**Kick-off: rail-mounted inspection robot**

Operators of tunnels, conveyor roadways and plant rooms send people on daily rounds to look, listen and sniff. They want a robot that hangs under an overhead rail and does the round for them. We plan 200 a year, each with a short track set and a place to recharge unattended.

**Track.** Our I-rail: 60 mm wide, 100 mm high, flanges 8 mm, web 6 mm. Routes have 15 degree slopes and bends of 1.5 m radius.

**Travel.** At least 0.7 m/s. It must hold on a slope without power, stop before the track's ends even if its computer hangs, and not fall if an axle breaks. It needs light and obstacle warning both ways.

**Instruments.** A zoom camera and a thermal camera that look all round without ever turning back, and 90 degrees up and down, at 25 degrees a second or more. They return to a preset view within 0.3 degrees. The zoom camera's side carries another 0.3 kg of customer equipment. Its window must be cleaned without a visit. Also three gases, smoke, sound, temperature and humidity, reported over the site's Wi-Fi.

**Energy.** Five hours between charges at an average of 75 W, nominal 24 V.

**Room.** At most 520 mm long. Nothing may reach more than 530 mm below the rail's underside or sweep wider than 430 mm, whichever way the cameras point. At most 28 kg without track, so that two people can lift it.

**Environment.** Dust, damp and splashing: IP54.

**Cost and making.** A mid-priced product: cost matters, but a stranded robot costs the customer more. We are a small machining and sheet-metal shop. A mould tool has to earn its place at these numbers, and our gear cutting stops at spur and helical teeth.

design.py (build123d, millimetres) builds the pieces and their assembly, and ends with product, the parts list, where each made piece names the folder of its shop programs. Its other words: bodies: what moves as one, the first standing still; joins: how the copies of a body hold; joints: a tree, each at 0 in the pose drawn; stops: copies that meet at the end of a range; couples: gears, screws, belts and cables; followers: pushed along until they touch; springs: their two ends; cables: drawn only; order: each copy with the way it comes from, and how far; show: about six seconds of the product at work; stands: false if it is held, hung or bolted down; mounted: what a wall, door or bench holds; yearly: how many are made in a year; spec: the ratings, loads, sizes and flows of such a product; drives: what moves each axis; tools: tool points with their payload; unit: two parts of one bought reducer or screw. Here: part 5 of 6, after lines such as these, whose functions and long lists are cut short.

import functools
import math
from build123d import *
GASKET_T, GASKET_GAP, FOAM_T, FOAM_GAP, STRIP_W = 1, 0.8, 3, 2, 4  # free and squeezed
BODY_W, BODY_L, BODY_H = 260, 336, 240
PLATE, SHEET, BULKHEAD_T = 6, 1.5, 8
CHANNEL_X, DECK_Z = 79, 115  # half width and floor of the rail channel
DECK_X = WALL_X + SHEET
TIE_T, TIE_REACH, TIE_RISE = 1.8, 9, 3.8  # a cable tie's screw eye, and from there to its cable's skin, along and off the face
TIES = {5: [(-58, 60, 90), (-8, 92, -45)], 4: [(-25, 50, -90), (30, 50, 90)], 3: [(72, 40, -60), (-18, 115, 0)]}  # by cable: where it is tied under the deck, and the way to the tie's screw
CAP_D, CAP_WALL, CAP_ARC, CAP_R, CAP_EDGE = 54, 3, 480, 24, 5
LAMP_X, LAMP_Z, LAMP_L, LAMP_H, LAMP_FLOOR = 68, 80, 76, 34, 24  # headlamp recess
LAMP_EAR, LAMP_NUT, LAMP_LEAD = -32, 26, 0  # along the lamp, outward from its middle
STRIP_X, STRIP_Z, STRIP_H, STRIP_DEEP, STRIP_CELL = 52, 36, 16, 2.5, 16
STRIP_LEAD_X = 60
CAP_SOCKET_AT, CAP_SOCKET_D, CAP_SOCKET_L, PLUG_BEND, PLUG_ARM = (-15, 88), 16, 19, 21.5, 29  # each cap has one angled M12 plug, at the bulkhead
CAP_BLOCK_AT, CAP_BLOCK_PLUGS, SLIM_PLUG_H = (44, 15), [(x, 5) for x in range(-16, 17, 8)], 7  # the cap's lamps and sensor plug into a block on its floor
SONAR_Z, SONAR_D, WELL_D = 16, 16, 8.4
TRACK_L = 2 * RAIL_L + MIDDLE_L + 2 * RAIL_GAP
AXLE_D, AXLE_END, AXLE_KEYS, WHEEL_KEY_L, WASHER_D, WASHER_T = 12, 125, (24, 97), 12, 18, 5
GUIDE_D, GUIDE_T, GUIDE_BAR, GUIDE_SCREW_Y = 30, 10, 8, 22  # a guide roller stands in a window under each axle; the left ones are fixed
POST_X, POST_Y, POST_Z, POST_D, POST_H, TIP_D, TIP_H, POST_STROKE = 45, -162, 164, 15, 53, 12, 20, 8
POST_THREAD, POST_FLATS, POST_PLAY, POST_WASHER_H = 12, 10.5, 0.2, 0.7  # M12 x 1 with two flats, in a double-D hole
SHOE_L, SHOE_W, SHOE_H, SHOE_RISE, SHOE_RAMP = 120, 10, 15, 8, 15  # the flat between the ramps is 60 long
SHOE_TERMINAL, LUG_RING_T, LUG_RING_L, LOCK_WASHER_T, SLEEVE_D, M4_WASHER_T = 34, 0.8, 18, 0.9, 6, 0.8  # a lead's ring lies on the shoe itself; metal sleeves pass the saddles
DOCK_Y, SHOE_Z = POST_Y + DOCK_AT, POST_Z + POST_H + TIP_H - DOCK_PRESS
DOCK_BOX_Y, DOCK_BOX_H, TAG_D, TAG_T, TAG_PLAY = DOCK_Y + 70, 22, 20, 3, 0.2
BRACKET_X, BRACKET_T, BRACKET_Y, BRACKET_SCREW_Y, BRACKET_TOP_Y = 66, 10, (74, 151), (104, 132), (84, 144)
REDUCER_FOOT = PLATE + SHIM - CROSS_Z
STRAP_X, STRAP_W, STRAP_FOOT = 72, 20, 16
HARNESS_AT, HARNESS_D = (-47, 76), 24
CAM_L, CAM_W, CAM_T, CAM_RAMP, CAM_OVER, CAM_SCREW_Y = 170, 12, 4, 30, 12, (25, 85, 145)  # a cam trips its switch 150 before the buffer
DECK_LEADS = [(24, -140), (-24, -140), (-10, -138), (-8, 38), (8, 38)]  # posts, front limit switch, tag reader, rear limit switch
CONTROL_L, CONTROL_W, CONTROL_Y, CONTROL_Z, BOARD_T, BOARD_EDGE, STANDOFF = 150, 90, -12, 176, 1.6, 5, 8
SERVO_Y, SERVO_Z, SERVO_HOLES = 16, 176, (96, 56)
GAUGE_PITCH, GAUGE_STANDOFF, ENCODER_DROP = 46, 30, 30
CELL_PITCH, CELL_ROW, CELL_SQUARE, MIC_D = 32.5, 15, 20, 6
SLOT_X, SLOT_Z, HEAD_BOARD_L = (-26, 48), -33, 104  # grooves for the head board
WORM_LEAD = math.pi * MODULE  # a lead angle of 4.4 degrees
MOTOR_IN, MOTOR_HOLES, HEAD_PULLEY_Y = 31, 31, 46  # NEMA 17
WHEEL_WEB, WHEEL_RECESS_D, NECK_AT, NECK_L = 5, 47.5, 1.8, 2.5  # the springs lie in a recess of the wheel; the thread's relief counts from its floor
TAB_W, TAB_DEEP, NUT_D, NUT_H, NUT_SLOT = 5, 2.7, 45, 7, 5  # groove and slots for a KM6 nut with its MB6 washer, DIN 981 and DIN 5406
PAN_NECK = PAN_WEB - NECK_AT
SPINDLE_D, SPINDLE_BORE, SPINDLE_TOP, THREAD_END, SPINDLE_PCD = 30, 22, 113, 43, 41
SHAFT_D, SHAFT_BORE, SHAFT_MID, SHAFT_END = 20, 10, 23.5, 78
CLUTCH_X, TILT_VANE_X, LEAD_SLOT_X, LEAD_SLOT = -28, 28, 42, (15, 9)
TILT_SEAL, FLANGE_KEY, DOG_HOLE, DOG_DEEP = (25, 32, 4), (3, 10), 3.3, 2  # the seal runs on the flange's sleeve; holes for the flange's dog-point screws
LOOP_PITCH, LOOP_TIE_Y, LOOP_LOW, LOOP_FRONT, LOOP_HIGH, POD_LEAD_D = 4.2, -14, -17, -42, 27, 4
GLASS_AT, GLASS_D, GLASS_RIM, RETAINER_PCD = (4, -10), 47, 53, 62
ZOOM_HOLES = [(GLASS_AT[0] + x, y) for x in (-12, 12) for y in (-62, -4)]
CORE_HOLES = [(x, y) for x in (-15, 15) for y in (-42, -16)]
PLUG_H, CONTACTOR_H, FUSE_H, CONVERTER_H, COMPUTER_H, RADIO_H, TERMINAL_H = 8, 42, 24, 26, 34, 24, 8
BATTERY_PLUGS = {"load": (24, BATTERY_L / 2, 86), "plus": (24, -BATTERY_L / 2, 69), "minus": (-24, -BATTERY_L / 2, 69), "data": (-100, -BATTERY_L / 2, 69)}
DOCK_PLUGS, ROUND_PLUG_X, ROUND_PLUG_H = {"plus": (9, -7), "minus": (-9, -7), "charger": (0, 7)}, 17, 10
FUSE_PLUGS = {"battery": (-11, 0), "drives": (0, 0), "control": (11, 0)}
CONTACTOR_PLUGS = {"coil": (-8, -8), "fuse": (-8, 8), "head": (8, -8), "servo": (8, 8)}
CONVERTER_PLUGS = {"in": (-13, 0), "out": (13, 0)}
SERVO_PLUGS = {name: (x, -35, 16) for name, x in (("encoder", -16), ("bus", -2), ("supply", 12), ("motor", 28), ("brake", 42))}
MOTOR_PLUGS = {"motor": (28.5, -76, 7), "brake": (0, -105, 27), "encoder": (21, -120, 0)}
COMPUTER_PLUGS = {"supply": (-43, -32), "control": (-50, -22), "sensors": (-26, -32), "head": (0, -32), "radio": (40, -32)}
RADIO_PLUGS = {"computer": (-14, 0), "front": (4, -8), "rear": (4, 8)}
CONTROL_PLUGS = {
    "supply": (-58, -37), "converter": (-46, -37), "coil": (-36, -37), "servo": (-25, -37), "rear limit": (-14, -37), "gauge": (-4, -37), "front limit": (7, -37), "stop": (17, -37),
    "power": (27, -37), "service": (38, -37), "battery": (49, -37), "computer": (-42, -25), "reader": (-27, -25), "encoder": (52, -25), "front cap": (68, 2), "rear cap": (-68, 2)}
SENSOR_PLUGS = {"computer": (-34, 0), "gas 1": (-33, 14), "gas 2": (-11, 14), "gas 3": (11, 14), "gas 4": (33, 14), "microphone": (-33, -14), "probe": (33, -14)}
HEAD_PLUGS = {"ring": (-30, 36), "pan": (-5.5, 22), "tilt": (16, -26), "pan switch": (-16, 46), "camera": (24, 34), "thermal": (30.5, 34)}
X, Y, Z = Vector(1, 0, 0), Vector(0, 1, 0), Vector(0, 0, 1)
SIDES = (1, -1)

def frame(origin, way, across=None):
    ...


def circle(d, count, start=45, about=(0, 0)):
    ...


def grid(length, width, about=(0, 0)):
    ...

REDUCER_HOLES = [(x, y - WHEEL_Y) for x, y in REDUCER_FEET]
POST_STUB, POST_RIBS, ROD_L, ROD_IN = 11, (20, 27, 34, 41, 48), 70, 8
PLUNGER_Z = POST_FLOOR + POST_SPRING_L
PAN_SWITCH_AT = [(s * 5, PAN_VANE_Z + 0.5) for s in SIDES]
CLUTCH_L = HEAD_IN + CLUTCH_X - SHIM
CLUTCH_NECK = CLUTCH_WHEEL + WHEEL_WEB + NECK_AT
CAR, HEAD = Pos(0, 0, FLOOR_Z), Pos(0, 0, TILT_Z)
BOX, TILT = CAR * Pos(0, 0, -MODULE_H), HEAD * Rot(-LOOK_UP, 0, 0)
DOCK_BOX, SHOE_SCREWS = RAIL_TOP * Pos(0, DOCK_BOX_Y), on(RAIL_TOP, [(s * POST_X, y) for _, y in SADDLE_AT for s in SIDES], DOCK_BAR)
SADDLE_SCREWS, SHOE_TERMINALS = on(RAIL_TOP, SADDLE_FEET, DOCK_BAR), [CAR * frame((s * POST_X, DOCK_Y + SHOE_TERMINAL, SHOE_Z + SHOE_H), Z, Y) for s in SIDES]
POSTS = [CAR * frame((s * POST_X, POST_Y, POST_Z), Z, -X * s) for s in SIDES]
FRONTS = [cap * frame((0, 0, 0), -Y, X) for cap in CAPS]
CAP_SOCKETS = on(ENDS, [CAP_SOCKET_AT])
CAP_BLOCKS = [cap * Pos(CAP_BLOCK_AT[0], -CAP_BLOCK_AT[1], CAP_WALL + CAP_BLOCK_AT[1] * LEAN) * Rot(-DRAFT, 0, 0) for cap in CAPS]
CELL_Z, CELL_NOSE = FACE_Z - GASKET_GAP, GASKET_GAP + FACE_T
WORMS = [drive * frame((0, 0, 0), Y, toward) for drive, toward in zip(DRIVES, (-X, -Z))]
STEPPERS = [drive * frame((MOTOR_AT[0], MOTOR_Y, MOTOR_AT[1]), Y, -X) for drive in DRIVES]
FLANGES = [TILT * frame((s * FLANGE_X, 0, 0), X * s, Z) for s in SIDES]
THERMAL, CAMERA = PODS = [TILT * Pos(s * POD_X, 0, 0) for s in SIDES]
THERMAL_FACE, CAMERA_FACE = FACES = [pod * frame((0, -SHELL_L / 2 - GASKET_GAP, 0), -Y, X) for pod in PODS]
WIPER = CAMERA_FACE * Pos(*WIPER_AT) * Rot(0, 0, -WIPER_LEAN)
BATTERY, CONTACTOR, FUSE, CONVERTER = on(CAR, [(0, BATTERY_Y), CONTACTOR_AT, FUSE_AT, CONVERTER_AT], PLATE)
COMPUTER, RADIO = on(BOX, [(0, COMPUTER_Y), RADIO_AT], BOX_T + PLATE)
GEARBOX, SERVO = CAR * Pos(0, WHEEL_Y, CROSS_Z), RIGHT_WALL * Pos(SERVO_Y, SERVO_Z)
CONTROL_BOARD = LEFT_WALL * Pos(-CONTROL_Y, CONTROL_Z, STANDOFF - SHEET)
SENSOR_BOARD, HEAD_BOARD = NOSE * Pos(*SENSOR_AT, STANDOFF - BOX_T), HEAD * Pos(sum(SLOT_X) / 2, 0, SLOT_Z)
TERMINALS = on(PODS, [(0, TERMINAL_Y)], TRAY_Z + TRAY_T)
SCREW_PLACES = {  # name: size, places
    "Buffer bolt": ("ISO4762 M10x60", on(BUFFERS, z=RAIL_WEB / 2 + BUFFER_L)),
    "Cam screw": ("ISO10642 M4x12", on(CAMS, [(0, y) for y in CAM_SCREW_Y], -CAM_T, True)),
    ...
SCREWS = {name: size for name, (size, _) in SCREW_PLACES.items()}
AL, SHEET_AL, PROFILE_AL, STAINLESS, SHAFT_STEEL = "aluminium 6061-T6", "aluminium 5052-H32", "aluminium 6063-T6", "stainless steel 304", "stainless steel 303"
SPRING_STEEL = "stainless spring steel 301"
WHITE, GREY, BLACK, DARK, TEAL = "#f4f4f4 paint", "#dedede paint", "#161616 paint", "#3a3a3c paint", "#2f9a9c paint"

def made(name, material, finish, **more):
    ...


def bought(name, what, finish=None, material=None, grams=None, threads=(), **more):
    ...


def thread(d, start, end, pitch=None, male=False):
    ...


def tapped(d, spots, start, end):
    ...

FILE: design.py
def axial(d, start, end, pitch=None, male=False):
    return [thread(d, (0, 0, start), (0, 0, end), pitch, male)]


def rings(name, what, grams=(None, None)):
    return {k: v for ring, g in zip(("inner", "outer"), grams) for k, v in bought(f"{name} {ring}", what, *(("ground steel", "bearing steel 100Cr6", g) if g else ())).items()}


GEAR_MOTOR = "brushless servo gear motor 24 V 150 W 3000 rpm with encoder, spring brake 1 N m and right-angle reducer 12:1, hollow shaft 14"
STEPPER = "NEMA stepper motor 17, 42 x 28, D shaft 5, 0.2 N m, 1 A"
WIPER_MOTOR = "planetary gear motor 12 mm, 12 V 1.5 W, 30 rpm, 0.2 N m, with absolute encoder"
SLIP_RING = "capsule slip ring 22 mm, 18 ways of 2 A, rated for Ethernet"
ROLLER, IDLER = "stud roller 26 x 8, M6, acetal tread on a ball bearing", "smooth belt idler 28 x 17 on ball bearings, stud M6"
GUIDE_ROLLER = "stud roller 30 x 8, M6, polyurethane tread on a ball bearing"
CAP_SOCKET = "sealed M12 panel socket, A-coded, 5 ways of 4 A, with a neck M16 x 1.5, 15 long, and its nut"
LIMIT_SWITCH = "roller-plunger limit switch, 1 NC, 24 V 3 A, IP67"
HEADLAMP, STOP_BUTTON = "LED headlamp 24 V 3 W, three lenses, IP67", "emergency stop button 16 mm, 28 mm head, twist release, 2 NC"
CELL_THREADS = tapped(2.5, grid(CELL_SQUARE, CELL_SQUARE), 0, -5)
DARK_SCREWS, PAINTED_SCREWS = ("Cap screw", "Face screw", "Pod screw", "Wheel screw"), ("Bulkhead screw", "Cover screw", "Corner screw")

pieces = {name: entry for piece in [
    made("Rail", PROFILE_AL, "aluminium"), made("Middle rail", PROFILE_AL, "aluminium"), made("Fishplate", STAINLESS, "stainless steel"),
    made("Limit cam", STAINLESS, "stainless steel"), made("Dock saddle", "acetal (POM)", "#202020 plastic"), made("Dock shoe", "brass C360", "nickel"),
    made("Floor plate", AL, WHITE), made("Bulkhead", AL, "aluminium"), made("Deck", AL, BLACK), made("Pillar", AL, "aluminium"),
    made("Right cover", SHEET_AL, WHITE), made("Left cover", SHEET_AL, WHITE), made("Side window", "acrylic", "#34343a plastic"),
    made("Right wall", SHEET_AL, DARK), made("Left wall", SHEET_AL, DARK),
    made("End cap", "PC-ABS", "#141414 plastic"), made("Cap gasket", "foam", "black rubber"), made("Lamp gasket", "silicone", "black rubber"), made("Cap cover", "ABS", "#1c1c1c plastic"),
    made("Battery strap", SHEET_AL, "aluminium"),
    made("Side plate", AL, BLACK), made("Axle housing", AL, BLACK), made("Wheel hub", AL, BLACK), made("Tyre", "TPU", "black rubber"), made("Wheel washer", SHAFT_STEEL, "blackened steel"),
    made("Axle", SHAFT_STEEL, "stainless steel"), made("Cross shaft", "alloy steel 42CrMo4", "blackened steel"), made("Reducer shim", STAINLESS, "stainless steel"),
    made("Axle spacer", SHAFT_STEEL, "stainless steel"), made("Axle collar", SHAFT_STEEL, "stainless steel"), made("Wheel collar", SHAFT_STEEL, "stainless steel"), made("Shaft spacer", SHAFT_STEEL, "stainless steel"),
    made("Shaft bracket", AL, "aluminium"), made("Guide block", AL, BLACK), made("Roller arm", AL, DARK),
    made("Guide lever", AL, BLACK), made("Guide post", AL, "aluminium"), made("Guide spring", SPRING_STEEL, "stainless steel"),
    made("Pressure spring", SPRING_STEEL, "stainless steel"), made("Spring seat", AL, "aluminium"), made("Catch lug", STAINLESS, "stainless steel"),
    made("Post bracket", PROFILE_AL, TEAL), made("Post sleeve", "acetal (POM)", "#3d9ea3 plastic", threads=axial(POST_THREAD, -POST_STUB, -2, 1, True)),
    made("Post plunger", "brass C360", "brass"), made("Post spring", SPRING_STEEL, "stainless steel"),
    made("Box tray", SHEET_AL, WHITE), made("Box front", SHEET_AL, WHITE), made("Box back", SHEET_AL, WHITE), made("Box gasket", "foam", "#c8c8c8 rubber"),
    made("Carrier plate", AL, "aluminium"), made("Box post", AL, "aluminium"),
    made("Sensor frame", AL, "#2a2a2a paint"), made("Frame gasket", "silicone", "black rubber"), made("Sensor housing", AL, BLACK), made("Sensor face", AL, BLACK),
    made("Sensor gasket", "foam", "black rubber"), made("Cell gasket", "silicone", "black rubber"),
    made("Control board", "FR4", "green plastic"), made("Sensor board", "FR4", "green plastic"), made("Head board", "FR4", "green plastic"),
    made("Pan base", "aluminium A356", GREY), made("Pan spindle", SHAFT_STEEL, "stainless steel", threads=axial(SPINDLE_D, THREAD_END, PAN_NECK - NECK_L, 1.5, True)), made("Pan hub", AL, "aluminium"),
    made("Pan vane", AL, "aluminium"), made("Worm", "alloy steel 42CrMo4", "steel"),
    made("Worm bracket", AL, "aluminium"), made("Mesh shim", STAINLESS, "stainless steel"), made("Worm shim", STAINLESS, "stainless steel"), made("Motor plate", AL, "aluminium"),
    made("Thrust washer", STAINLESS, "stainless steel"), made("Rotor fork", AL, "aluminium"), made("Cable guard", "PETG", "#202020 plastic"),
    made("Head housing", PROFILE_AL, GREY), made("Head cover", AL, GREY), made("Head gasket", "silicone", "#c8c8c8 rubber"),
    made("Tilt shaft", SHAFT_STEEL, "stainless steel"), made("Clutch hub", SHAFT_STEEL, "stainless steel", threads=axial(SPINDLE_D, CLUTCH_NECK + NECK_L, CLUTCH_L, 1.5, True)),
    made("Friction disc", "phenolic laminate", "#8a6238 plastic"), made("Tilt shim", STAINLESS, "stainless steel"), made("Tilt vane", AL, "aluminium"), made("Tilt cartridge", AL, "aluminium"), made("Pod flange", AL, "aluminium"),
    made("Camera shell", PROFILE_AL, WHITE), made("Thermal shell", PROFILE_AL, WHITE), made("Camera face", AL, GREY), made("Thermal face", AL, GREY),
    made("Pod lid", AL, WHITE), made("Pod gasket", "silicone", "#c8c8c8 rubber"), made("Camera tray", AL, "aluminium"), made("Name plate", SHEET_AL, "aluminium"),
    made("Window retainer", STAINLESS, "stainless steel"), made("Lens ring", AL, BLACK), made("Lens retainer", STAINLESS, "stainless steel"),
    made("Wiper housing", "brass C360", "nickel"), made("Wiper shaft", SHAFT_STEEL, "stainless steel"), made("Wiper arm", SPRING_STEEL, BLACK),
    bought("Reducer", GEAR_MOTOR, "aluminium", "aluminium A380", 720, tapped(5, REDUCER_HOLES, REDUCER_FOOT, REDUCER_FOOT + 14)),
    bought("Drive motor", GEAR_MOTOR, "black paint", "laminated steel", 700), bought("Drive brake", GEAR_MOTOR, "zinc steel", "steel", 330),
    bought("Drive rotor", GEAR_MOTOR, "steel", "steel", 240), bought("Reducer output", GEAR_MOTOR, "steel", "steel", 160),
    bought("Worm wheel", "throated worm wheel, module 1, 60 teeth, for a right-hand single-start worm of 13, 8 wide; bored 30 H7 and recessed to order", "bronze", "phosphor bronze", 115),
    bought("Drive pulley", "flanged HTD 5M pulley with 24 teeth, 26 long, keyed bore 12", "aluminium", "aluminium", 55),
    bought("Axle pulley", "HTD 5M pulley with 24 teeth and no flanges, 26 long, keyed bore 12", "aluminium", "aluminium", 52),
    bought("Drive belt", "timing belt round-tooth 5 mm, 15 wide, endless, 450 long, 90 teeth", "black rubber", "rubber", 23, flexible=True),
    bought("Idler stud", IDLER, "zinc steel", "steel", 16, axial(6, -18, -BRACKET_T + 1, male=True)), bought("Idler", IDLER, "steel", "steel", 50), bought("Idler nut", "ISO7040 M6"),
    bought("Roller stud", ROLLER, "stainless steel", "stainless steel", 9, axial(6, -10, 0, male=True)), bought("Roller", ROLLER, "#202020 plastic", "acetal (POM)", 12),
    bought("Guide roller stud", GUIDE_ROLLER, "stainless steel", "stainless steel", 9, axial(6, -GUIDE_T, 0, male=True)), bought("Guide roller", GUIDE_ROLLER, "black rubber", "rubber", 14),
    bought("Arm pivot", "shoulder screw 6 x 12, M5, stainless, ISO 7379", "stainless steel", "stainless steel", 6, axial(5, -9.5, 0, male=True)),
    bought("Guide spring screw", "shoulder screw 5 x 25, M4, stainless", "stainless steel", "stainless steel", 6, axial(4, -8, 0, male=True)),
    bought("Guide stop screw", "shoulder screw 5 x 16, M4, stainless", "stainless steel", "stainless steel", 5, axial(4, -8, 0, male=True)),
    bought("Lever washer", "ISO7089 M6"), bought("Worm bracket washer", "ISO7089 M4"), bought("Dock washer", "ISO7089 M4"), bought("Guard insert", "INSERT M3x6"),
    rings("Wheel bearing", "BEARING 6001"), rings("Worm bearing", "BEARING 688"), rings("Tilt bearing", "BEARING 6804"),
    rings("Cross bearing", "flanged ball bearing F6001-2RS, 12 x 28 x 8", (7, 17)), rings("Pan bearing", "angular-contact ball bearing 7906, 30 x 47 x 9", (17, 32)),
    *[bought(name, f"feather key {w} x {w} x {length} to DIN 6885 A", "steel", "steel C45") for name, w, length in (
        ("Wheel key", 4, WHEEL_KEY_L), ("Pulley key", 4, 16), ("Cross shaft key", 5, 25), ("Pan key", 3, 8), ("Clutch key", 4, 16), ("Flange key", *FLANGE_KEY))],
    bought("Axle nut", "ISO7040 M10"), bought("Splice nut", "ISO7040 M6"), bought("Rod nut", "ISO4032 M4"), bought("Lamp nut", "ISO10511 M3"), bought("Wiper nut", "DIN1587 M4"),
    bought("Side plate dowel", "ISO2338 5x12"), bought("Arm stop", "ISO2338 6x20"), bought("Rail dowel", "ISO2338 4x24"), bought("Board standoff", "STANDOFF M3x8"),
    bought("Stop pin", "hardened dowel pin 3 m6 x 8, steel, ISO 8734", "ground steel", "bearing steel 100Cr6", 0.4),
    bought("Post rod", "brass stud M4 x 70 with a solder cup", "brass", "brass", 7, axial(4, 0, 10, male=True) + axial(4, ROD_L - 10, ROD_L, male=True)),
    bought("Post nut", "thin panel nut M12x1, hexagon 14, 2 thick, brass", "nickel", "brass", 1.1, axial(POST_THREAD, 0, 2, 1)),
    bought("Post washer", "wave spring washer 12.3 x 17 x 0.4, stainless, 250 N at its working height of 0.7", "stainless steel", SPRING_STEEL, 0.4),
    bought("End buffer", "rubber bush 36 x 22, bonded on a steel tube with a bore of 10.2", "black rubber", "rubber NR", 38), bought("Buffer nut", "ISO4032 M10"),
    bought("Position tag", "RFID disc tag 20 x 3, passive, for sinking in metal", "#202020 plastic", "PA6", 2),
    bought("Dock box", "plug-in junction box, two poles of 10 A, for the lead of a 29.4 V 6 A charger, IP67", "#202020 plastic", "PA6", 30),
    bought("Ring terminal", "insulated crimp ring for M4 and 2.5 mm2, tinned copper", "tin", "copper", 0.8), bought("Terminal washer", "spring lock washer M4, DIN 127 B, 4.1 x 7.6 x 0.9", "stainless steel", SPRING_STEEL, 0.2),
    bought("Shoe sleeve", "stainless spacer 4.3 x 6 x 32", "stainless steel", STAINLESS, 3.5), bought("Saddle sleeve", "stainless spacer 4.3 x 6 x 8", "stainless steel", STAINLESS, 0.9),
    bought("Cap socket", CAP_SOCKET, "nickel", "brass", 21, axial(CAP_SOCKET_D, -15, 0, 1.5, True) + axial(12, -5, 4, 1)), bought("Cap socket nut", CAP_SOCKET, "nickel", "brass", 2.8, axial(CAP_SOCKET_D, 0, 3, 1.5)),
    bought("Cap plug", "sealed M12 angle plug, A-coded, 5 ways of 4 A", "black plastic", "PA6", 23, axial(12, -4.5, 4, 1, True)),
    bought("Cap terminal", "plug-in distribution block with five 5 mm round sockets of 2 A and a trunk cable, self-adhesive", "#3c8a4c plastic", "PA6", 9),
    *[bought(name, "screw-mount nylon tie, 3.6 wide, with an eye for M4", "#e8e4d8 plastic", "PA6", 0.8) for name in ("Trunk tie", "Cable tie", "Lead tie")],
    bought("Loop tie", "nylon tie, 2.5 wide", "#e8e4d8 plastic", "PA6", 0.3, flexible=True),
    *[bought(name, f"self-adhesive EPDM foam strip {width} x {FOAM_T}, cut to length", "black rubber", "foam", 1) for name, width in (("Wall strip", STRIP_W), ("Floor strip", STRIP_W), ("Strap pad", STRAP_W))],
    bought("Cap spacer", "aluminium spacer 4.3 x 8 x 2", "aluminium", "aluminium", 0.2), bought("Harness grommet", "rubber grommet for a 24 mm hole, 6 mm panel", "black rubber", "rubber EPDM", 2),
    bought("Grommet", "rubber grommet for an 8 mm hole, 6 mm panel", "black rubber", "rubber EPDM", 1), bought("Tray grommet", "rubber grommet for a 10 mm hole, 2 mm panel", "black rubber", "rubber EPDM", 1),
    bought("Aerial grommet", "slit push-in rubber grommet for a 10 mm hole and a 2 mm lead", "black rubber", "rubber EPDM", 1),
    bought("Wall grommet", "rubber grommet for a 37 mm hole, 1.5 mm panel", "black rubber", "rubber EPDM", 1.5), bought("Slot grommet", "rubber sleeve grommet 12 x 1, cut to length", "black rubber", "rubber EPDM", 0.3),
    bought("Encoder ring", "magnetic encoder ring 40, bore 12, 16384 steps", "#303030 plastic", "steel", 70),
    bought("Encoder reader", "magnetic encoder reader 5 V", "black plastic", "PA6", 12, tapped(3, [(-8, 0), (8, 0)], 0, 6)),
    bought("Tag reader", "RFID reader 125 kHz, 24 V 1 W, RS-485, IP67", "#202020 plastic", "PA6", 80),
    bought("Limit switch", LIMIT_SWITCH, "#202020 plastic", "PA6", 45), bought("Limit plunger", LIMIT_SWITCH, "stainless steel", "stainless steel", 9),
    bought("Battery", "lithium-ion battery pack 25.2 V 20 Ah (35 cells 21700) with protection board, thermistor, charge counter on RS-485 and a charging port fused at 10 A", "#2456a8 plastic", "PVC", 2900),
    bought("Contactor", "two-pole power relay, 24 V coil 1.6 W, 30 A", "black plastic", "PBT", 70), bought("Fuse holder", "fuse block with mini blade fuses of 15 A, 7.5 A and 2 A, 32 V", "black plastic", "PA6", 20),
    bought("Converter", "DC-DC converter 24 V to 12 V, 60 W, potted, input range 18-36 V", "aluminium", "aluminium", 110),
    bought("Servo drive", "brushless servo drive 24 V (input range 18-48 V), 10 A, 20 A peak, RS-485, with limit inputs and a brake output that has its own supply", "#242424 paint", "aluminium", 260, tapped(3, grid(*SERVO_HOLES), 0, 6)),
    bought("Battery gauge", "battery gauge module with display, 24 V 0.2 W, input range 8-60 V", "#101418 plastic", "ABS", 25),
    bought("Gauge standoff", "hexagon standoff M3 x 30, female-female, brass", "brass", "brass", 5, axial(3, 0, 8) + axial(3, 22, GAUGE_STANDOFF)),
    bought("Computer", "fanless embedded computer 12 V 15 W, three Ethernet ports", "#2a2a2e paint", "aluminium", 420), bought("Radio", "Wi-Fi client with Ethernet switch, 12 V 4 W", "#b8bcc0 paint", "aluminium", 70),
    bought("Aerial", "adhesive Wi-Fi patch aerial for mounting on metal, with a plug-in lead", "#202020 plastic", "FR4", 6),
    bought("Headlamp", HEADLAMP, "#9a9a9a paint", "aluminium A380", 45, tapped(3, [(LAMP_NUT, 0)], 0, 7)), bought("Headlamp lens", HEADLAMP, "#f0f0f0 plastic", "PC", 5),
    bought("Strip lamp", "flexible LED strip lamp 24 V 1 W, 15 wide, self-adhesive", "#e2e2e2 plastic", "silicone", 6),
    bought("Ultrasonic sensor", "ultrasonic distance sensor M16, 24 V 0.5 W, IP67", "#0c0c0c plastic", "PBT", 14, axial(SONAR_D, -24, -1, 1, True)),
    bought("Sensor nut", "slotted round panel nut M16x1, 20 wide, 3 thick", "brass", "brass", 3, axial(SONAR_D, 0, 3, 1)),
    bought("Stop button", STOP_BUTTON, "#b01c1c plastic", "PA6", 12, axial(16, -9.5, -1, 1, True)), bought("Stop button head", STOP_BUTTON, "#d82020 plastic", "PA6", 6),
    bought("Stop button nut", "slotted round panel nut M16x1, 20 wide, 4 thick", "brass", "brass", 4, axial(16, 0, 4, 1)),
    bought("Power button", "latching power button M12, 36 V 2 A, IP67", "stainless steel", "stainless steel", 9, axial(12, -14, -1, 1, True)),
    bought("Service socket", "circular panel socket 12 mm, 4 pins, for service", "nickel", "brass", 9, axial(12, -14, -1, 1, True)),
    bought("Fitting nut", "slotted round panel nut M12x1, 16 wide, 3 thick", "brass", "brass", 2, axial(12, 0, 3, 1)),
    bought("Gas cell", "gas sensor module 5 V 0.3 W, flanged (methane, CO, H2S or smoke)", "#0c0c0c plastic", "ABS", 12, CELL_THREADS),
    bought("Microphone", "microphone module 5 V, flanged, 6 mm capsule", "#0c0c0c plastic", "ABS", 10, CELL_THREADS),
    bought("Humidity probe", "temperature and humidity probe 5 V, flanged", "#505050 plastic", "ABS", 12, CELL_THREADS + axial(12, CELL_NOSE, CELL_NOSE + 2.5, 1, True)),
    bought("Filter cap", "PTFE filter cap M12x1", "white plastic", "PTFE", 2, axial(12, 0, 3, 1)),
    bought("Pan seal", "rotary shaft seal 60 x 80 x 8, type A, nbr", "black rubber", "rubber NBR", 30), bought("Tilt seal", "rotary shaft seal 25 x 32 x 4, type A, nbr", "black rubber", "rubber NBR", 3),
    bought("Lock nut", "lock nut KM6, M30 x 1.5", "blackened steel", "steel", 43, axial(SPINDLE_D, 0, NUT_H, 1.5)), bought("Tab washer", "tab washer MB6, DIN 5406", "zinc steel", "steel", 8),
    bought("Spindle circlip", "shaft circlip DIN 471 28 x 1.5, groove 26.6 x 1.6", "blackened steel", "spring steel", 2.7, flexible=True),
    bought("Disc spring", "four nested ball-bearing disc springs 46.5 x 30.5 x 0.6, 140 N each", "blackened steel", "spring steel", 18),
    bought("Slip ring", SLIP_RING, "black plastic", "PA6", 45), bought("Slip ring rotor", SLIP_RING, "brass", "brass", 20),
    bought("Pan switch", "slotted optical switch 5 V, panel type", "black plastic", "PC", 4, tapped(3, [(y, 0) for y, _ in PAN_SWITCH_AT], 0, 8)),
    bought("Tilt switch", "slotted optical switch 5 V, board type", "black plastic", "PC", 1),
    bought("Stepper", STEPPER, "black paint", "laminated steel", 165, tapped(3, grid(MOTOR_HOLES, MOTOR_HOLES), 0, -4.5)), bought("Stepper shaft", STEPPER, "ground steel", SHAFT_STEEL, 7),
    bought("Motor pulley", "flanged GT2 pulley with 16 teeth, 14 long, bore 5", "aluminium", "aluminium", 3, [thread(3, (6.5, 0, 3), (2.5, 0, 3))]),
    bought("Worm pulley", "GT2 pulley with 32 teeth and no flanges, 14 long, bore 8", "aluminium", "aluminium", 8, [thread(3, (8, 0, 3), (4, 0, 3))]),
    bought("Head belt", "timing belt round-tooth 2 mm, 6 wide, endless, 150 long, 75 teeth", "black rubber", "rubber", 2, flexible=True),
    bought("Zoom camera", "30x zoom network camera block, 12 V 6 W", "#18181a paint", "aluminium", 290, tapped(3, ZOOM_HOLES, GLASS_AT[1] - 30, GLASS_AT[1] - 23.5)),
    bought("Thermal core", "radiometric network thermal camera core 384 x 288 with lens and Ethernet, 12 V 3 W", "#18181a paint", "aluminium", 130, tapped(3, CORE_HOLES, -22, -13.5)),
    bought("Core spacer", "aluminium spacer 3.2 x 6 x 18", "aluminium", "aluminium", 1), bought("Heater", "self-limiting PTC anti-fog heater 24 V 4 W, 35 C, input range 12-36 V, self-adhesive", "aluminium", "aluminium", 8),
    bought("Pod terminal", "plug-in distribution block with a 6 mm round socket, 14 ways of 2 A, self-adhesive", "#3c8a4c plastic", "PA6", 6),
    bought("Vent plug", "membrane vent plug M8 x 0.75, IP67", "black plastic", "PA6", 1, axial(8, -6, 0, 0.75, True)),
    bought("Camera window", "stepped borosilicate window 52.6 x 8, coated", "clear", "glass", 35),
    bought("Germanium window", "germanium window 32 x 3, carbon coated", "#2c2a30 plastic", "glass", 13),
    bought("Spot glass", "glass disc 14 x 2", "clear", "glass", 1), bought("Light sensor glass", "glass disc 9 x 2", "clear", "glass", 0.3),
    bought("Spot lamp", "LED spot lamp 12 mm, 12 V 1 W", "#303030 plastic", "aluminium", 3), bought("Light sensor", "ambient light sensor 7 mm, phototransistor, 30 V, 0.4 mA at 1000 lx", "#101010 plastic", "PC", 1),
    bought("Window seal", "ORING 48x1.5"), bought("Lens ring seal", "ORING 57x1.5"), bought("Germanium seal", "ORING 28x1.5"), bought("Wiper seal", "ORING 3.2x1"), bought("Wiper housing seal", "ORING 7.8x1"),
    bought("Wiper motor", WIPER_MOTOR, "steel", "steel", 22), bought("Wiper motor shaft", WIPER_MOTOR, "ground steel", "steel", 1),
    bought("Wiper housing nut", "slotted round panel nut M8x0.75, 11 wide, 2 thick", "nickel", "brass", 0.6, axial(8, 0, 2, 0.75)),
    bought("Wiper blade", "wiper rubber with a stiff back and a middle saddle, 51 long", "black rubber", "rubber EPDM", 1),
    # Threadlocker cracks ABS and PC: screws that touch them take a plastic-safe grade, and the thread-forming ones go in dry.
    # Other screws, studs, dowels and plain nuts go in with medium threadlocker, and screws through the skin with sealant under their heads; neither is listed
    *[bought(name, size, "blackened steel" if name in DARK_SCREWS else WHITE if name in PAINTED_SCREWS else "stainless steel") for name, size in SCREWS.items() if name != "Flange set screw"],
    bought("Flange set screw", "dog-point set screw M4 x 12, stainless, ISO 4028", "stainless steel", "stainless steel", 0.8, axial(4, -9, 0, male=True)),
] for name, entry in piece.items()}


def c(name, *numbers):
    """Names of copies: those with these numbers, or all of a kind of screw, or the only one."""
    return [f"{name}-{k}" for k in numbers or range(1, len(SCREW_PLACES[name][1]) + 1 if name in SCREWS else 2)]


def nth(name, k, each):
    """The kth set of each copies."""
    return c(name, *range((k - 1) * each + 1, k * each + 1))


def both(name, k):
    return c(f"{name} inner", k) + c(f"{name} outer", k)


def put(copies, way=None, travel=40, **more):
    return {"put": copies, **({"from": list(way), "travel": travel} if way is not None else {}), **more}


def group(name, *steps):
    return {"group": name, "steps": list(steps)}


def spot(place, *local):
    return list((place * Pos(*local or (0, 0, 0))).position)


def heading(place, way=Z):
    return (place * Pos(way)).position - place.position


AHEAD, POD_UP = heading(CAMERA_FACE), heading(CAMERA)


def worm_bracket(k):
    return [put(c("Worm bracket", k)), put(both("Worm bearing", 2 * k - 1), heading(WORMS[k - 1]), 80)]


def worm_and_motor(k, **screwed):
    out = heading(WORMS[k - 1])
    return [
        put(c("Worm", k), out, 90, **screwed), put(both("Worm bearing", 2 * k), out), put(c("Worm shim", k), out),
        group(f"motor {k}", put(c("Motor plate", k)), put(c("Stepper", k) + c("Stepper shaft", k), -out), put(nth("Stepper screw", k, 4), out)), put([f"@motor {k}"], out, 60), put(nth("Motor plate screw", k, 2), out),
        put(c("Motor pulley", k), out), put(c("Pulley set screw", 2 * k), heading(STEPPERS[k - 1], X), 15),
        put(c("Head belt", k), in_place="wound"),  # hung loose on the flanged pulley; the plain one then slides into it
        put(c("Worm pulley", k), out), put(c("Pulley set screw", 2 * k - 1), heading(WORMS[k - 1], X), 15)]


def worm_fixing(k, end):
    return [put(c("Mesh shim", k), end, 90), put(nth("Worm bracket washer", k, 2), OUT[k]), put(nth("Worm bracket screw", k, 2), OUT[k])]


def clutch_stack(k, out):
    return [put(c(name, k), out) for name in ("Friction disc", "Worm wheel", "Thrust washer", "Disc spring", "Tab washer", "Lock nut")]


def tilt_cartridge(k, out):
    return [group(f"cartridge {k}", put(c("Tilt cartridge", k)), put(both("Tilt bearing", k), -out), put(c("Tilt seal", k), out)),
            put([f"@cartridge {k}"], out), put(nth("Cartridge screw", k, 4), out), put(c("Flange key", k), POD_UP)]


def pod(k, out, shell, tray, face):
    return [group(
        f"pod {k}", put(c(shell)), group(f"flange {k}", put(c("Pod flange", k)), put(c("Stop pin", k), -out)), put([f"@flange {k}"], -out), put(nth("Flange screw", k, 4), -out),
        group(f"tray {k}", put(c("Camera tray", k)), *tray, put(c("Heater", k) + c("Pod terminal", k), POD_UP)), put([f"@tray {k}"], -AHEAD, 180), put(nth("Tray screw", k, 2), -POD_UP),
        put(c("Pod gasket", 2 * k - 1), AHEAD), group(f"face {k}", *face), put([f"@face {k}"], AHEAD, 70), put(nth("Pod screw", 2 * k - 1, 4), AHEAD),
        put(c("Name plate", k), -POD_UP), *[put(c("Vent plug"), out)] * (k == 1),
    ), put([f"@pod {k}"], out), put(c("Flange set screw", 2 * k - 1), -POD_UP, 60), put(c("Flange set screw", 2 * k), heading(FLANGES[k - 1], Y), 90),
        put(c("Pod gasket", 2 * k), -AHEAD), put(c("Pod lid", k), -AHEAD), put(nth("Pod screw", 2 * k, 4), -AHEAD)]  # shut once its cable is plugged in


def fixed_guide(n):
    return [group(f"guide {n}", put(c("Guide block", n // 2)), put(c("Guide roller stud", n) + c("Guide roller", n), Z)), put([f"@guide {n}"], -X), put(nth("Guide screw", n // 2, 2), -X)]


def sprung_guide(k):
    return [put(c("Lever washer", k), Z, 10), group(f"lever {k}", put(c("Guide lever", k)), put(c("Guide roller stud", 2 * k - 1) + c("Guide roller", 2 * k - 1), Z)), put([f"@lever {k}"], X, 50),
            put(c("Arm pivot", 4 + k), Z, 80)]


def side_frame(k, out):
    steps = [put(c("Side plate", k))]
    for n in (k, k + 2):
        steps += [
            put(c("Arm stop", n), -out), group(f"arm {n}", put(c("Roller arm", n)), put(c("Roller stud", n) + c("Roller", n), -out)), put([f"@arm {n}"], -out), put(c("Arm pivot", n), -out),
            *fixed_guide(n) * (k == 2),
            put(c("Catch lug", n), Z, 70), put(c("Lug screw", n), Z, 70),
            group(f"housing {n}", put(c("Axle housing", n)), put(both("Wheel bearing", 2 * n - 1), -out), put(c("Axle spacer", n), out, 50), put(both("Wheel bearing", 2 * n), out)),
            put([f"@housing {n}"], out), put(nth("Housing screw", n, 4), out, 50),
            put(c("Axle", n), out, 120), put(c("Wheel collar", n), -out), put(c("Wheel key", n), Z),
            group(f"tyre {n}", put(c("Wheel hub", n)), put(c("Tyre", n), in_place="poured")),  # injected over the hub
            put([f"@tyre {n}"], -out), put(c("Wheel washer", n), -out), put(c("Wheel screw", n), -out)]
    return [group(f"side {k}", *steps), put([f"@side {k}"], Z, 60)]


def contact_post(k):
    """Its nut is tightened before the rod stands in the socket's way."""
    return [put(c("Post sleeve", k), Z), put(c("Post washer", k), -Z), put(c("Post nut", k), -Z), put(c("Post spring", k), Z, 60),
            group(f"plunger {k}", put(c("Post plunger", k)), put(c("Post rod", k), -Z)), put([f"@plunger {k}"], Z, 90), put(c("Rod nut", 2 * k - 1), -Z), put(c("Rod nut", 2 * k), -Z)]


def bulkhead(k, out):
    return [group(f"bulkhead {k}", put(c("Bulkhead", k)), put(c("Cap socket", k), out), put(c("Cap socket nut", k), -out), put(c("Aerial", k), out), put(c("Aerial grommet", k), -out)), put([f"@bulkhead {k}"], out)]


def side_cover_steps(k, name, *steps):
    """Held 2.2 degrees out, it is hooked over the wall from above; its lower lip then swings in under the floor."""
    s = SIDES[k - 1]
    return [group(f"cover {k}", put(c(name)), *steps, put(c("Wall strip", k), X * s, 10), put(c("Floor strip", k), Z, 10)),
            {"put": [f"@cover {k}"], "turn": {"at": spot(CAR, s * DECK_X, 0, BODY_H - SHEET), "axis": [0, -s, 0], "angle": 2.2}, "path": [[0, 0, 15], [s * 70, 0, 0]]}]


def end_cap(k, out):
    return [group(
        f"cap {k}", put(c("End cap", k)), put(nth("Lamp gasket", k, 2), out), *[put(c("Headlamp", n) + c("Headlamp lens", n), out) for n in (2 * k - 1, 2 * k)], put(nth("Lamp screw", k, 2), -out), put(nth("Lamp bolt", k, 2), out),
        put(nth("Lamp nut", k, 2), -out), put(nth("Strip lamp", k, 2), out, 60), put(c("Cap cover", k), out), put(nth("Cap cover screw", k, 2), out), put(c("Cap terminal", k), -out, 60),
        put(c("Ultrasonic sensor", k), out), put(c("Sensor nut", k), -out, 60)),
        put(c("Cap gasket", k), out), put(nth("Cap spacer", k, 4), out),
        put(c("Cap plug", k), out),  # the cap is held 150 off, on its service loop
        put([f"@cap {k}"], out), put(nth("Cap screw", k, 4), out, 60)]


def splice(k, out):
    return [put(nth("Rail dowel", k, 2), out), put(c("Rail", k), out), put(c("Fishplate", k), X), put(c("Fishplate", k + 2), -X), put(nth("Splice bolt", k, 4), X), put(nth("Splice nut", k, 4), -X)]


def end_stop(k):
    return [put(c("End buffer", k), X), put(c("End buffer", k + 2), -X), put(c("Buffer bolt", k), X, 70), put(c("Buffer nut", k), -X), put(c("Limit cam", k), -Z), put(nth("Cam screw", k, len(CAM_SCREW_Y)), -Z)]


OUT = {1: X, 2: -X}
order = [
    group(
        "head", put(c("Head housing")), group("head board", put(c("Head board")), put(c("Tilt switch"), Z)), put(["@head board"], -Y, 120),
        group("clutch", put(c("Clutch hub")), *clutch_stack(2, -X)),
        put(["@clutch"], -Y, 100), put(c("Tilt vane"), -Y, 100),
        group("guard", put(c("Cable guard")), put(c("Guard insert", 1, 2), X)), put(["@guard"], -Y, 110), put(c("Guard screw"), X), put(c("Loop tie"), in_place="tied"),
        group("tilt shaft", put(c("Tilt shaft")), put(c("Clutch key") + c("Slot grommet"), POD_UP)), put(["@tilt shaft"], X, 150), put(c("Vane set screw"), POD_UP, 20),
        put(c("Tilt shim"), -X), *tilt_cartridge(1, X), *tilt_cartridge(2, -X), put(c("Rotor fork"), -Y, 80), put(c("Fork screw"), X),
        # The tilt worm is lowered into its throat, and the pan worm is screwed into its own; the brackets' screws stay finger-tight
        group("tilt drive", *worm_bracket(2), *worm_and_motor(2)), {"put": ["@tilt drive"], "path": [[0, 0, 8], [0, -100, 0]]}, *worm_fixing(2, Y),
        group("pan bracket", *worm_bracket(1)), put(["@pan bracket"], Y, 100), *worm_fixing(1, -Y),
        group("pan cartridge", put(c("Pan spindle")), put(both("Pan bearing", 2), -Z, 70), put(c("Pan hub"), -Z, 70), put(both("Pan bearing", 1), -Z, 50), put(c("Pan key"), X),
              put(c("Pan vane"), -Z), *clutch_stack(1, -Z), put(c("Spindle circlip"), -Z)),
        put(["@pan cartridge"], Z, 50), put(c("Hub screw"), Z, 50), put(c("Pan switch"), -Y, 70), put(c("Switch screw"), -X),
        *worm_and_motor(1, lead=WORM_LEAD, at=spot(WORMS[0])),
        # The pan jacks centre their worm. The tilt jacks go down until the backlash is gone, and back a tenth of a turn (0.1 degrees); then the brackets are screwed tight.
        # Both pairs are packed with gear grease, run in for half an hour, and set again
        put(c("Pan jack") + c("Tilt jack"), Z)),
    group("box", put(c("Box tray")), put(c("Box front"), -Y), put(c("Box back"), Y)), put(["@box"]),
    put(nth("Board standoff", 2, 4), Y), put(c("Tray grommet"), Y), put(c("Sensor frame"), -Y), put(c("Frame screw"), Y), put(c("Carrier plate"), Z, 80), put(nth("Box post", 1, 4), Z, 80), put(c("Box screw"), -Z),
    group("base", put(c("Pan base")), put(c("Pan seal"), -Z)), put(["@base"], -Z), put(c("Base bolt"), -Z), put(["@head"], -Z), put(c("Spindle screw"), Z, 90),
    put(c("Slip ring") + c("Slip ring rotor"), Z, 160), put(c("Slip ring screw"), Z, 80),
    put(c("Computer") + c("Radio"), Z, 80), put(nth("Unit screw", 3, 6), Z, 80), put(c("Sensor board"), -Y), put(nth("Board screw", 2, 4), -Y),
    put(c("Frame gasket"), -Y), put(c("Sensor housing"), -Y), put(c("Ear screw"), -Y), put(c("Sensor gasket"), -Y),
    group("sensor face", put(c("Sensor face")), put(nth("Cell gasket", 1, 6), Y), put(nth("Gas cell", 1, 4) + c("Microphone") + c("Humidity probe"), Y), put(c("Cell screw"), -Y), put(c("Filter cap"), -Y)),
    put(["@sensor face"], -Y), put(c("Face screw"), -Y),
    group(
        "floor", put(c("Floor plate")), put(c("Box gasket"), -Z), put(c("Harness grommet"), Z), put(c("Contactor") + c("Fuse holder") + c("Converter"), Z), put(nth("Unit screw", 1, 6), Z),
        group("drive", put(c("Reducer") + c("Drive motor") + c("Drive brake") + c("Drive rotor") + c("Reducer output")),
              group("cross shaft", put(c("Cross shaft")), put(c("Cross shaft key"), Z)), put(["@cross shaft"], X, 170),
              *[step for k, out in OUT.items() for step in (
                  group(f"bracket {k}", put(c("Shaft bracket", k)), put(both("Cross bearing", k), out), put(c("Idler stud", k) + c("Idler", k), out), put(c("Idler nut", k), -out), put(c("Jack screw", k), -Y)),
                  put([f"@bracket {k}"], out, 70), put(c("Shaft spacer", k), out, 60), put(c("Pulley key", k + 2), Z, 15), put(c("Drive pulley", k), out, 50), put(c("Axle nut", k + 4), out))]),
        put(c("Reducer shim"), Z), {"put": ["@drive"], "path": [[0, 0, 2], [0, 90, 0]]}, put(c("Pillar"), Z), put(c("Floor screw"), -Z), put(c("Reducer screw"), -Z)),
    put(["@floor"], Z), put(c("Box post screw"), Z, 120),
    put(c("Stop button") + c("Stop button head"), -Z), put(c("Power button") + c("Service socket"), -Z), put(c("Stop button nut") + c("Fitting nut", 1, 2), Z),
    put(c("Battery"), Z, 120), *[step for k in OUT for step in (group(f"strap {k}", put(c("Battery strap", k)), put(c("Strap pad", k), -Z, 110)), put([f"@strap {k}"], Z, 120))], put(c("Strap screw"), Z, 120),
    group(
        "deck", put(c("Deck")), put(nth("Spring seat", 1, 4), Z), put(c("Seat screw"), -Z), put(nth("Pressure spring", 1, 4), Z), put(nth("Side plate dowel", 1, 4), Z),
        put(c("Tag reader"), Z), *[put(c("Limit switch", k) + c("Limit plunger", k), Z) for k in OUT], put(nth("Unit screw", 2, 6), Z), put(nth("Grommet", 1, 5), Z), *side_frame(1, X), *side_frame(2, -X), put(c("Side plate screw"), -Z),
        put(c("Guide post", 1, 2), X), put(c("Guide post screw"), -Z), *sprung_guide(1), *sprung_guide(2), put(c("Trunk tie", 1, 2) + c("Cable tie", 1, 2) + c("Lead tie", 1, 2), -Z), put(c("Tie screw"), -Z)),
    put(["@deck"], Z, 140), put(c("Deck screw"), Z, 140), put(c("Guide spring", 1, 2), X), put(c("Guide spring screw", 1, 2) + c("Guide stop screw", 1, 2), X),
    group("right wall", put(c("Right wall")), put(c("Wall grommet", 1, 3), X), put(c("Servo drive") + c("Gauge standoff", 1, 2), X), put(nth("Wall unit screw", 1, 6), -X), put(c("Battery gauge"), X), put(c("Gauge screw"), X)),
    group("left wall", put(c("Left wall")), put(c("Wall grommet", 2, 4), -X), put(nth("Board standoff", 1, 4), X), put(c("Control board") + c("Encoder reader"), -X), put(nth("Board screw", 1, 4), -X), put(c("Wall unit screw", 7, 8), X)),
    put(["@right wall"], X, 80), put(["@left wall"], -X, 80), put(c("Wall screw"), Z, 130),
    *bulkhead(1, -Y), *bulkhead(2, Y), put(c("Bulkhead screw"), -Z), put(c("Deck end screw"), Z, 140),
    group("posts", put(c("Post bracket")), *contact_post(1), *contact_post(2)), put(["@posts"], -Y), put(c("Angle screw"), -Y),
    put(c("Axle spacer", 5) + c("Axle collar", 2), X, 50), put(c("Axle collar", 1, 3), -X, 50), put(c("Encoder ring"), -X, 50),
    *[{"put": c("Pulley key", k), "path": [[0, 0, 8], list(out * 40)]} for k, out in OUT.items()],
    # With its idler slid back, a belt is hung loose on the flanged pulley, and the plain pulley slides into it. The axle nuts get 6 N m, which the wheel screws bear
    *[step for k, out in OUT.items() for step in (put(c("Drive belt", k), in_place="wound"), put(c("Axle pulley", k), out, 50), put(c("Axle nut", k, k + 2), out))],
    *side_cover_steps(1, "Right cover", put(c("Side window"), -X, 20)), *side_cover_steps(2, "Left cover"), put(c("Cover screw"), Z),
    *[put(nth("Corner screw", k, 4), out) for k, out in OUT.items()],
    *end_cap(1, -Y), *end_cap(2, Y),
    *pod(1, X, "Thermal shell", [put(nth("Core spacer", 1, 4), POD_UP), put(c("Thermal core"), POD_UP), put(c("Core screw"), -POD_UP)], [
        put(c("Thermal face")),
        group("lens", put(c("Lens ring")), put(c("Lens ring seal"), AHEAD), put(c("Germanium seal"), -AHEAD), put(c("Germanium window"), -AHEAD), put(c("Lens retainer"), -AHEAD), put(nth("Retainer screw", 2, 3), -AHEAD)),
        put(["@lens"], -AHEAD), put(c("Lens ring screw"), -AHEAD)]),
    *pod(2, -X, "Camera shell", [put(c("Zoom camera"), POD_UP), put(c("Zoom screw"), -POD_UP)], [
        put(c("Camera face")), put(c("Window seal"), -AHEAD), put(c("Camera window"), -AHEAD), put(c("Window retainer"), -AHEAD), put(nth("Retainer screw", 1, 3), -AHEAD),
        put(c("Spot glass", 1, 2) + c("Light sensor glass"), AHEAD), put(c("Spot lamp", 1, 2) + c("Light sensor"), -AHEAD),
        group("wiper housing", put(c("Wiper housing")), put(c("Wiper housing seal"), AHEAD)), put(["@wiper housing"], -AHEAD), put(c("Wiper housing nut"), AHEAD),
        group("wiper drive", put(c("Wiper motor") + c("Wiper motor shaft")), put(c("Wiper shaft"), AHEAD), put(c("Wiper set screw"), heading(WIPER, X)), put(c("Wiper seal"), AHEAD)),
        put(["@wiper drive"], -AHEAD, 50), group("wiper", put(c("Wiper arm")), put(c("Wiper blade"), -AHEAD)), put(["@wiper"], AHEAD), put(c("Wiper nut"), AHEAD)]),
    *[step for k, out in ((1, -Y), (2, Y)) for step in (put(c("Head gasket", k), out), put(c("Head cover", k), out), put(nth("Head cover screw", k, 8), out))],
    group("rail", put(c("Middle rail")), put(c("Position tag"), -Z), *splice(1, -Y), *splice(2, Y), *end_stop(1)), put(["@rail"], -Y, TRACK_L + 100), *end_stop(2),
    group("dock", put(c("Dock saddle", 1, 2)), put(nth("Shoe sleeve", 1, 4) + nth("Saddle sleeve", 1, 4), Z), put(c("Dock shoe", 1, 2), -Z), put(nth("Dock washer", 1, 4), Z), put(c("Shoe screw"), Z, 50),
          put(c("Ring terminal", 1, 2), Z), put(c("Terminal washer", 1, 2), Z), put(c("Terminal screw"), Z, 50)),
    put(["@dock"], Z, 60), put(nth("Dock washer", 2, 4), Z), put(c("Saddle screw"), Z), put(c("Dock box"), Z), put(c("Dock box screw"), Z),
]


def listed(steps, within=None):
    """All copies of these steps, or of the group named."""
    found = []
    for step in steps:
        if "group" in step:
            found += listed(step["steps"], None if step["group"] == within else within)
        elif not within:
            found += [name for name in step["put"] if not name.startswith("@")]
    return found


TRACK = c("Rail", 1) + c("Middle rail") + c("Rail", 2)
bodies = {"rail": listed(order, "rail") + listed(end_stop(2)) + listed(order, "dock") + nth("Dock washer", 2, 4) + c("Saddle screw") + c("Dock box") + c("Dock box screw"), "carriage": []}
for n in range(1, 5):
    outside = [c("Axle spacer", 5), c("Axle collar", 1) + c("Encoder ring"), *(c("Axle collar", k + 1) + c("Axle pulley", k) + c("Pulley key", k) for k in OUT)][n - 1]
    on_axle = [f"{name}-{n}" for name in ("Axle", "Wheel key", "Wheel washer", "Wheel screw", "Wheel collar", "Axle spacer", "Axle nut")]
    bodies[f"wheel {n}"] = listed(order, f"tyre {n}") + on_axle + nth("Wheel bearing inner", n, 2) + outside
    bodies[f"arm {n}"], bodies[f"roller {n}"], bodies[f"guide {n}"] = c("Roller arm", n) + c("Roller stud", n), c("Roller", n), c("Guide roller", n)
for k in OUT:
    bodies[f"idler {k}"], bodies[f"limit {k}"] = c("Idler", k), c("Limit plunger", k)
    bodies[f"lever {k}"] = c("Guide lever", k) + c("Guide roller stud", 2 * k - 1)
    bodies[f"plunger {k}"] = listed(order, f"plunger {k}") + nth("Rod nut", k, 2)
    bodies[f"worm {k}"] = c("Worm", k) + nth("Worm bearing inner", k, 2) + c("Worm pulley", k) + c("Pulley set screw", 2 * k - 1)
    bodies[f"stepper {k}"] = c("Stepper shaft", k) + c("Motor pulley", k) + c("Pulley set screw", 2 * k)
bodies["cross shaft"] = (listed(order, "cross shaft") + c("Reducer output") + c("Cross bearing inner", 1, 2) + c("Shaft spacer", 1, 2) + c("Pulley key", 3, 4) + c("Drive pulley", 1, 2) + c("Axle nut", 5, 6))
bodies["drive rotor"], bodies["stop button"] = c("Drive rotor"), c("Stop button head")
bodies["wiper"] = listed(order, "wiper") + c("Wiper motor shaft") + c("Wiper shaft") + c("Wiper set screw") + c("Wiper seal") + c("Wiper nut")
free = lambda copies: [name for name in copies if not any(name in body for body in bodies.values())]
bodies["pods"] = free(listed(order, "pod 1") + listed(order, "pod 2") + listed(order, "clutch") + listed(order, "tilt shaft") + c("Tilt vane") + c("Vane set screw") + c("Tilt shim")
                      + c("Tilt bearing inner", 1, 2) + c("Flange key", 1, 2) + c("Flange set screw") + c("Pod gasket", 2, 4) + c("Pod lid", 1, 2) + nth("Pod screw", 2, 4) + nth("Pod screw", 4, 4))
spindle = [name for name in listed(order, "pan cartridge") if name not in c("Pan hub") + c("Pan bearing outer", 1, 2)]
bodies["head"] = free([name for name in listed(order, "head") if name not in spindle] + c("Slip ring rotor") + c("Head gasket", 1, 2) + c("Head cover", 1, 2) + c("Head cover screw"))
bodies["carriage"] = free(listed(order))


def hinge(name, base, place, way=Z, moves=None, **more):
    return {"name": name, "type": "hinge", "on": base, "moves": moves or name, "at": spot(place), "axis": list(heading(place, way)), **more}


def joined(kind, *pairs):
    return [[a, b, kind] for firsts, seconds in pairs for a, b in zip(firsts, seconds if len(seconds) == len(firsts) else [s for s in seconds for _ in range(len(firsts) // len(seconds))])]


four, two = (1, 2, 3, 4), (1, 2)


def port(place, at, way=Z, out=0):
    """Where a lead leaves: at, in the coordinates of place, and out further along way."""
    return place * frame(Vector(at) + way * out, way)


def ports(place, spots, top, way=Z, out=PLUG_H):
    return {name: port(place, (*at, top)[:3], way, out) for name, at in spots.items()}


def lead(d, start, rise, turns, end, drop=None, within=CAR, body="carriage", finish="black rubber"):
    """A cable that leaves start straight for rise, turns at corners (x, y, z of within; None stays) and enters end squarely. Its bends are 3.2 d."""
    a, b = within.inverse() * start, within.inverse() * end
    corners = [a.position, a.position + heading(a) * rise]
    for turn in turns:
        corners.append(Vector([old if new is None else new for old, new in zip(corners[-1], turn)]))
    corners += [b.position + heading(b) * (drop or (corners[-1] - b.position).dot(heading(b))), b.position]
    corners = [p for p, before in zip(corners, [None] + corners) if before is None or (p - before).length > 0.5]
    ways = [(q - p).normalized() for p, q in zip(corners, corners[1:])]
    marks = [(corners[0], ways[0])]
    for corner, come, go in zip(corners[1:], ways, ways[1:]):
        cut = 3.2 * d * math.tan(math.radians(come.get_angle(go)) / 2)
        marks += [(corner - come * cut, come), (corner + go * cut, go)] * (cut > 0.2)
    marks.append((corners[-1], ways[-1]))
    return {"d": d, "finish": finish, "through": [[body, spot(within, *p), list(heading(within, way))] for p, way in marks]}

def cap_leads(k):
    """Inside cap k: the trunk, a service loop of 230 from its plug to the block, and from there a lead to each lamp and to the sensor."""
    front, block_at = FRONTS[k], CAP_BLOCKS[k]
    lamp, strip, plane = LAMP_FLOOR + GASKET_GAP, CAP_D - 6.3, CAP_BLOCK_AT[1] - CAP_BLOCK_PLUGS[0][1]
    ways = [((0, SONAR_Z, CAP_D - 25), [(10, 30, _)], _), ((-STRIP_LEAD_X, STRIP_Z, strip), [], _), ((-LAMP_X - LAMP_LEAD, LAMP_Z, lamp), [(_, 48, _)], _),
            ((LAMP_X + LAMP_LEAD, LAMP_Z, lamp), [], 25), ((STRIP_LEAD_X, STRIP_Z, strip), [], _)]
    return [lead(5, port(CAP_SOCKETS[k], (0, -PLUG_ARM, PLUG_BEND), -Y), 16, [(-90, _, _), (_, 7.3, _)], port(block_at, (-22, -4.5, TERMINAL_H / 2), -X), _, front),
            *[lead(3, port(front, at, -Z), at[2] - plane, turns, port(block_at, (*plug, TERMINAL_H + SLIM_PLUG_H)), drop, front) for (at, turns, drop), plug in zip(ways, CAP_BLOCK_PLUGS)]]


def pod_lead(k, plug):
    """From the head board under the tilt shaft to its tie; then in a loop of 116 inside the guard (looking up takes 113 at bends of 3.2 d), into the shaft's slot, along its bore and into the pod."""
    side = SIDES[k]
    x = LEAD_SLOT_X + side * LOOP_PITCH / 2
    loop = lead(POD_LEAD_D, HEAD_IO[plug], LOOP_LOW - SLOT_Z - BOARD_T, [(x, 19.5, _), (_, LOOP_FRONT, _), (_, _, LOOP_HIGH)], port(TILT, (x, 0, 12.5)), 14.7, HEAD, "head")
    bore = lead(POD_LEAD_D, port(TILT, (x, 0, 12.5), -Z), 14.5, [(side * (SHAFT_END + 6), _, 0), (_, 30, _)], port(TERMINALS[k], (-side * ROUND_PLUG_X, 0, TERMINAL_H + ROUND_PLUG_H)), _, TILT, "pods")
    return {**loop, "through": loop["through"][:-1] + bore["through"]}


def in_pod(k, x, rise, turns, end, drop=None):
    return lead(3, port(TERMINALS[k], (x, 0, TERMINAL_H)), rise, turns, end, drop, PODS[k], "pods")


_, RED, BLUE, GREY_LEAD = None, "#b02820 rubber", "#2850a0 rubber", "#808488 rubber"
CONTROL, SENSOR_IO, HEAD_IO = (ports(board, spots, BOARD_T, out=0) for board, spots in ((CONTROL_BOARD, CONTROL_PLUGS), (SENSOR_BOARD, SENSOR_PLUGS), (HEAD_BOARD, HEAD_PLUGS)))
FUSED, SWITCHED, CONVERTED = ports(FUSE, FUSE_PLUGS, FUSE_H), ports(CONTACTOR, CONTACTOR_PLUGS, CONTACTOR_H), ports(CONVERTER, CONVERTER_PLUGS, CONVERTER_H)
COMPUTER_IO, RADIO_IO, SERVO_IO = ports(COMPUTER, COMPUTER_PLUGS, COMPUTER_H), ports(RADIO, RADIO_PLUGS, RADIO_H), ports(SERVO, SERVO_PLUGS, 0, -Y)
HARNESS_X, HARNESS_Y = HARNESS_AT
TIED = {d: DECK_Z - PLATE - TIE_RISE - d / 2 for d in TIES}  # height of a cable in its ties, which keep it off the belts and the cross shaft
# Rails:
#   Pack, 21 to 29.4 V: the battery, to the fuse block. It charges at 6 A from the dock's shoes by the two posts, through its own 10 A fuse; its protection board keeps them dead until the robot
#     has docked. It reports its charge to the control board, and the tag under the rail tells where the dock is. Only regulators, current-controlled drives, gauge and PTC heaters hang on it.
#   Pack, for the drives: through the 15 A fuse and one pole of the contactor to the servo drive (set to 12 A peak); through the 2 A fuse, the other pole and the slip ring
#     to the head board (1.7 A with one heater cold; they start in turn), which makes 12 V for wiper, spot lamps and light sensor (0.6 A with the wiper stalled, of 1 A).
#   Pack, for the controls, 3.5 A when it is empty: through the 7.5 A fuse to the control board, which also feeds the gauge and the converter.
#   24 V, regulated, 2.5 A: a 9 to 36 V module on the control board, for the lamps (16 W), the brake (10 W), the contactor's coil, the ultrasonic sensors, the tag reader and the limit inputs; 1.25 A in all.
#   12 V, 5 A: the converter, to the computer and from there to the radio, the sensor board and, through three ways of the slip ring and a 1.5 A fuse on the head board, the cameras (0.75 A).
#   5 V, 0.5 A: one regulator on each board.
# Stop: the stop button lies in series with the contactor's coil and the brake's supply; when it opens, servo drive and steppers lose their supply and the brake closes.
# Each limit switch opens one of the servo drive's limit inputs, by way of the control board: the drive stops, and can still back off the cam.
# Travel motor, its brake and its encoder: the servo drive, a cable each. Wheel encoder, limit switches and tag reader: the control board, a lead each.
# Lamps and sensor of a cap: the control board, by one five-core cable, the socket in the bulkhead and the block in the cap.
# Pan and tilt steppers (1 A), their home switches, the wiper motor with its encoder, spot lamps and heaters: the head board; those in the pods by the two cables in the tilt shaft.
# Zoom camera and thermal core: an Ethernet link each, by those cables, the head board and four ways of the slip ring, to the computer.
# Gas cells, microphone and probe: the sensor board. The probe gives the dew point, which the module's warmth doesn't shift; the computer takes that warmth off its temperature. There is no fan.
cables = [
    # power
    lead(5, port(BATTERY, BATTERY_PLUGS["load"], Y, PLUG_H), 8, [], FUSED["battery"], finish=RED),
    lead(5, FUSED["drives"], 38, [], SWITCHED["fuse"], finish=RED),
    lead(5, SWITCHED["servo"], 14, [], SERVO_IO["supply"], 30, finish=RED),
    lead(4, CONTROL["supply"], 18, [(_, _, TIED[4]), (-70, TIES[4][0][1], _), (42, _, _)], FUSED["control"], finish=RED),
    lead(4, CONTROL["converter"], 17.5, [(_, _, 66)], CONVERTED["in"], finish=RED),
    lead(4, CONVERTED["out"], 22, [], COMPUTER_IO["supply"], finish=RED),
    lead(4, SWITCHED["head"], 22, [(10, 28, _), (HARNESS_X - 5, HARNESS_Y - 4, _), (_, _, -16)], port(BOX, (-5, 0, 6)), finish=RED),
    *[lead(3, port(post, (0, 0, PLUNGER_Z + ROD_IN - ROD_L), -Z), 18, [(*hole, _), (_, _, PLATE + at[2])], port(BATTERY, at, -Y, PLUG_H), finish=finish)
      for post, hole, at, finish in zip(POSTS, DECK_LEADS, (BATTERY_PLUGS["plus"], BATTERY_PLUGS["minus"]), (RED, "black rubber"))],
    *[lead(3, port(DOCK_BOX, (*DOCK_PLUGS[pole], DOCK_BOX_H + PLUG_H)), 12, [(s * POST_X, DOCK_BOX_Y, _), (_, _, SHOE_Z + SHOE_H + 2.5)], port(ring_at, (LUG_RING_L, 0, 2.5), X), body="rail", finish=finish)
      for pole, s, ring_at, finish in zip(("plus", "minus"), SIDES, SHOE_TERMINALS, (RED, "black rubber"))],
    lead(3, CONTROL["battery"], 32, [(_, _, 116), (_, -141, _), (_, _, PLATE + BATTERY_PLUGS["data"][2])], port(BATTERY, BATTERY_PLUGS["data"], -Y, PLUG_H), finish=GREY_LEAD),
    # travel drive
    lead(5, port(GEARBOX, MOTOR_PLUGS["motor"], X, PLUG_H), 30, [], SERVO_IO["motor"], finish="#d87818 rubber"),
    lead(3, port(GEARBOX, MOTOR_PLUGS["brake"]), 12, [(20, 28, TIED[3]), (*circle(-40, 1, TIES[3][0][2] + 90, TIES[3][0])[0], _), (*TIES[3][0][:2], _)], SERVO_IO["brake"], finish="#d87818 rubber"),
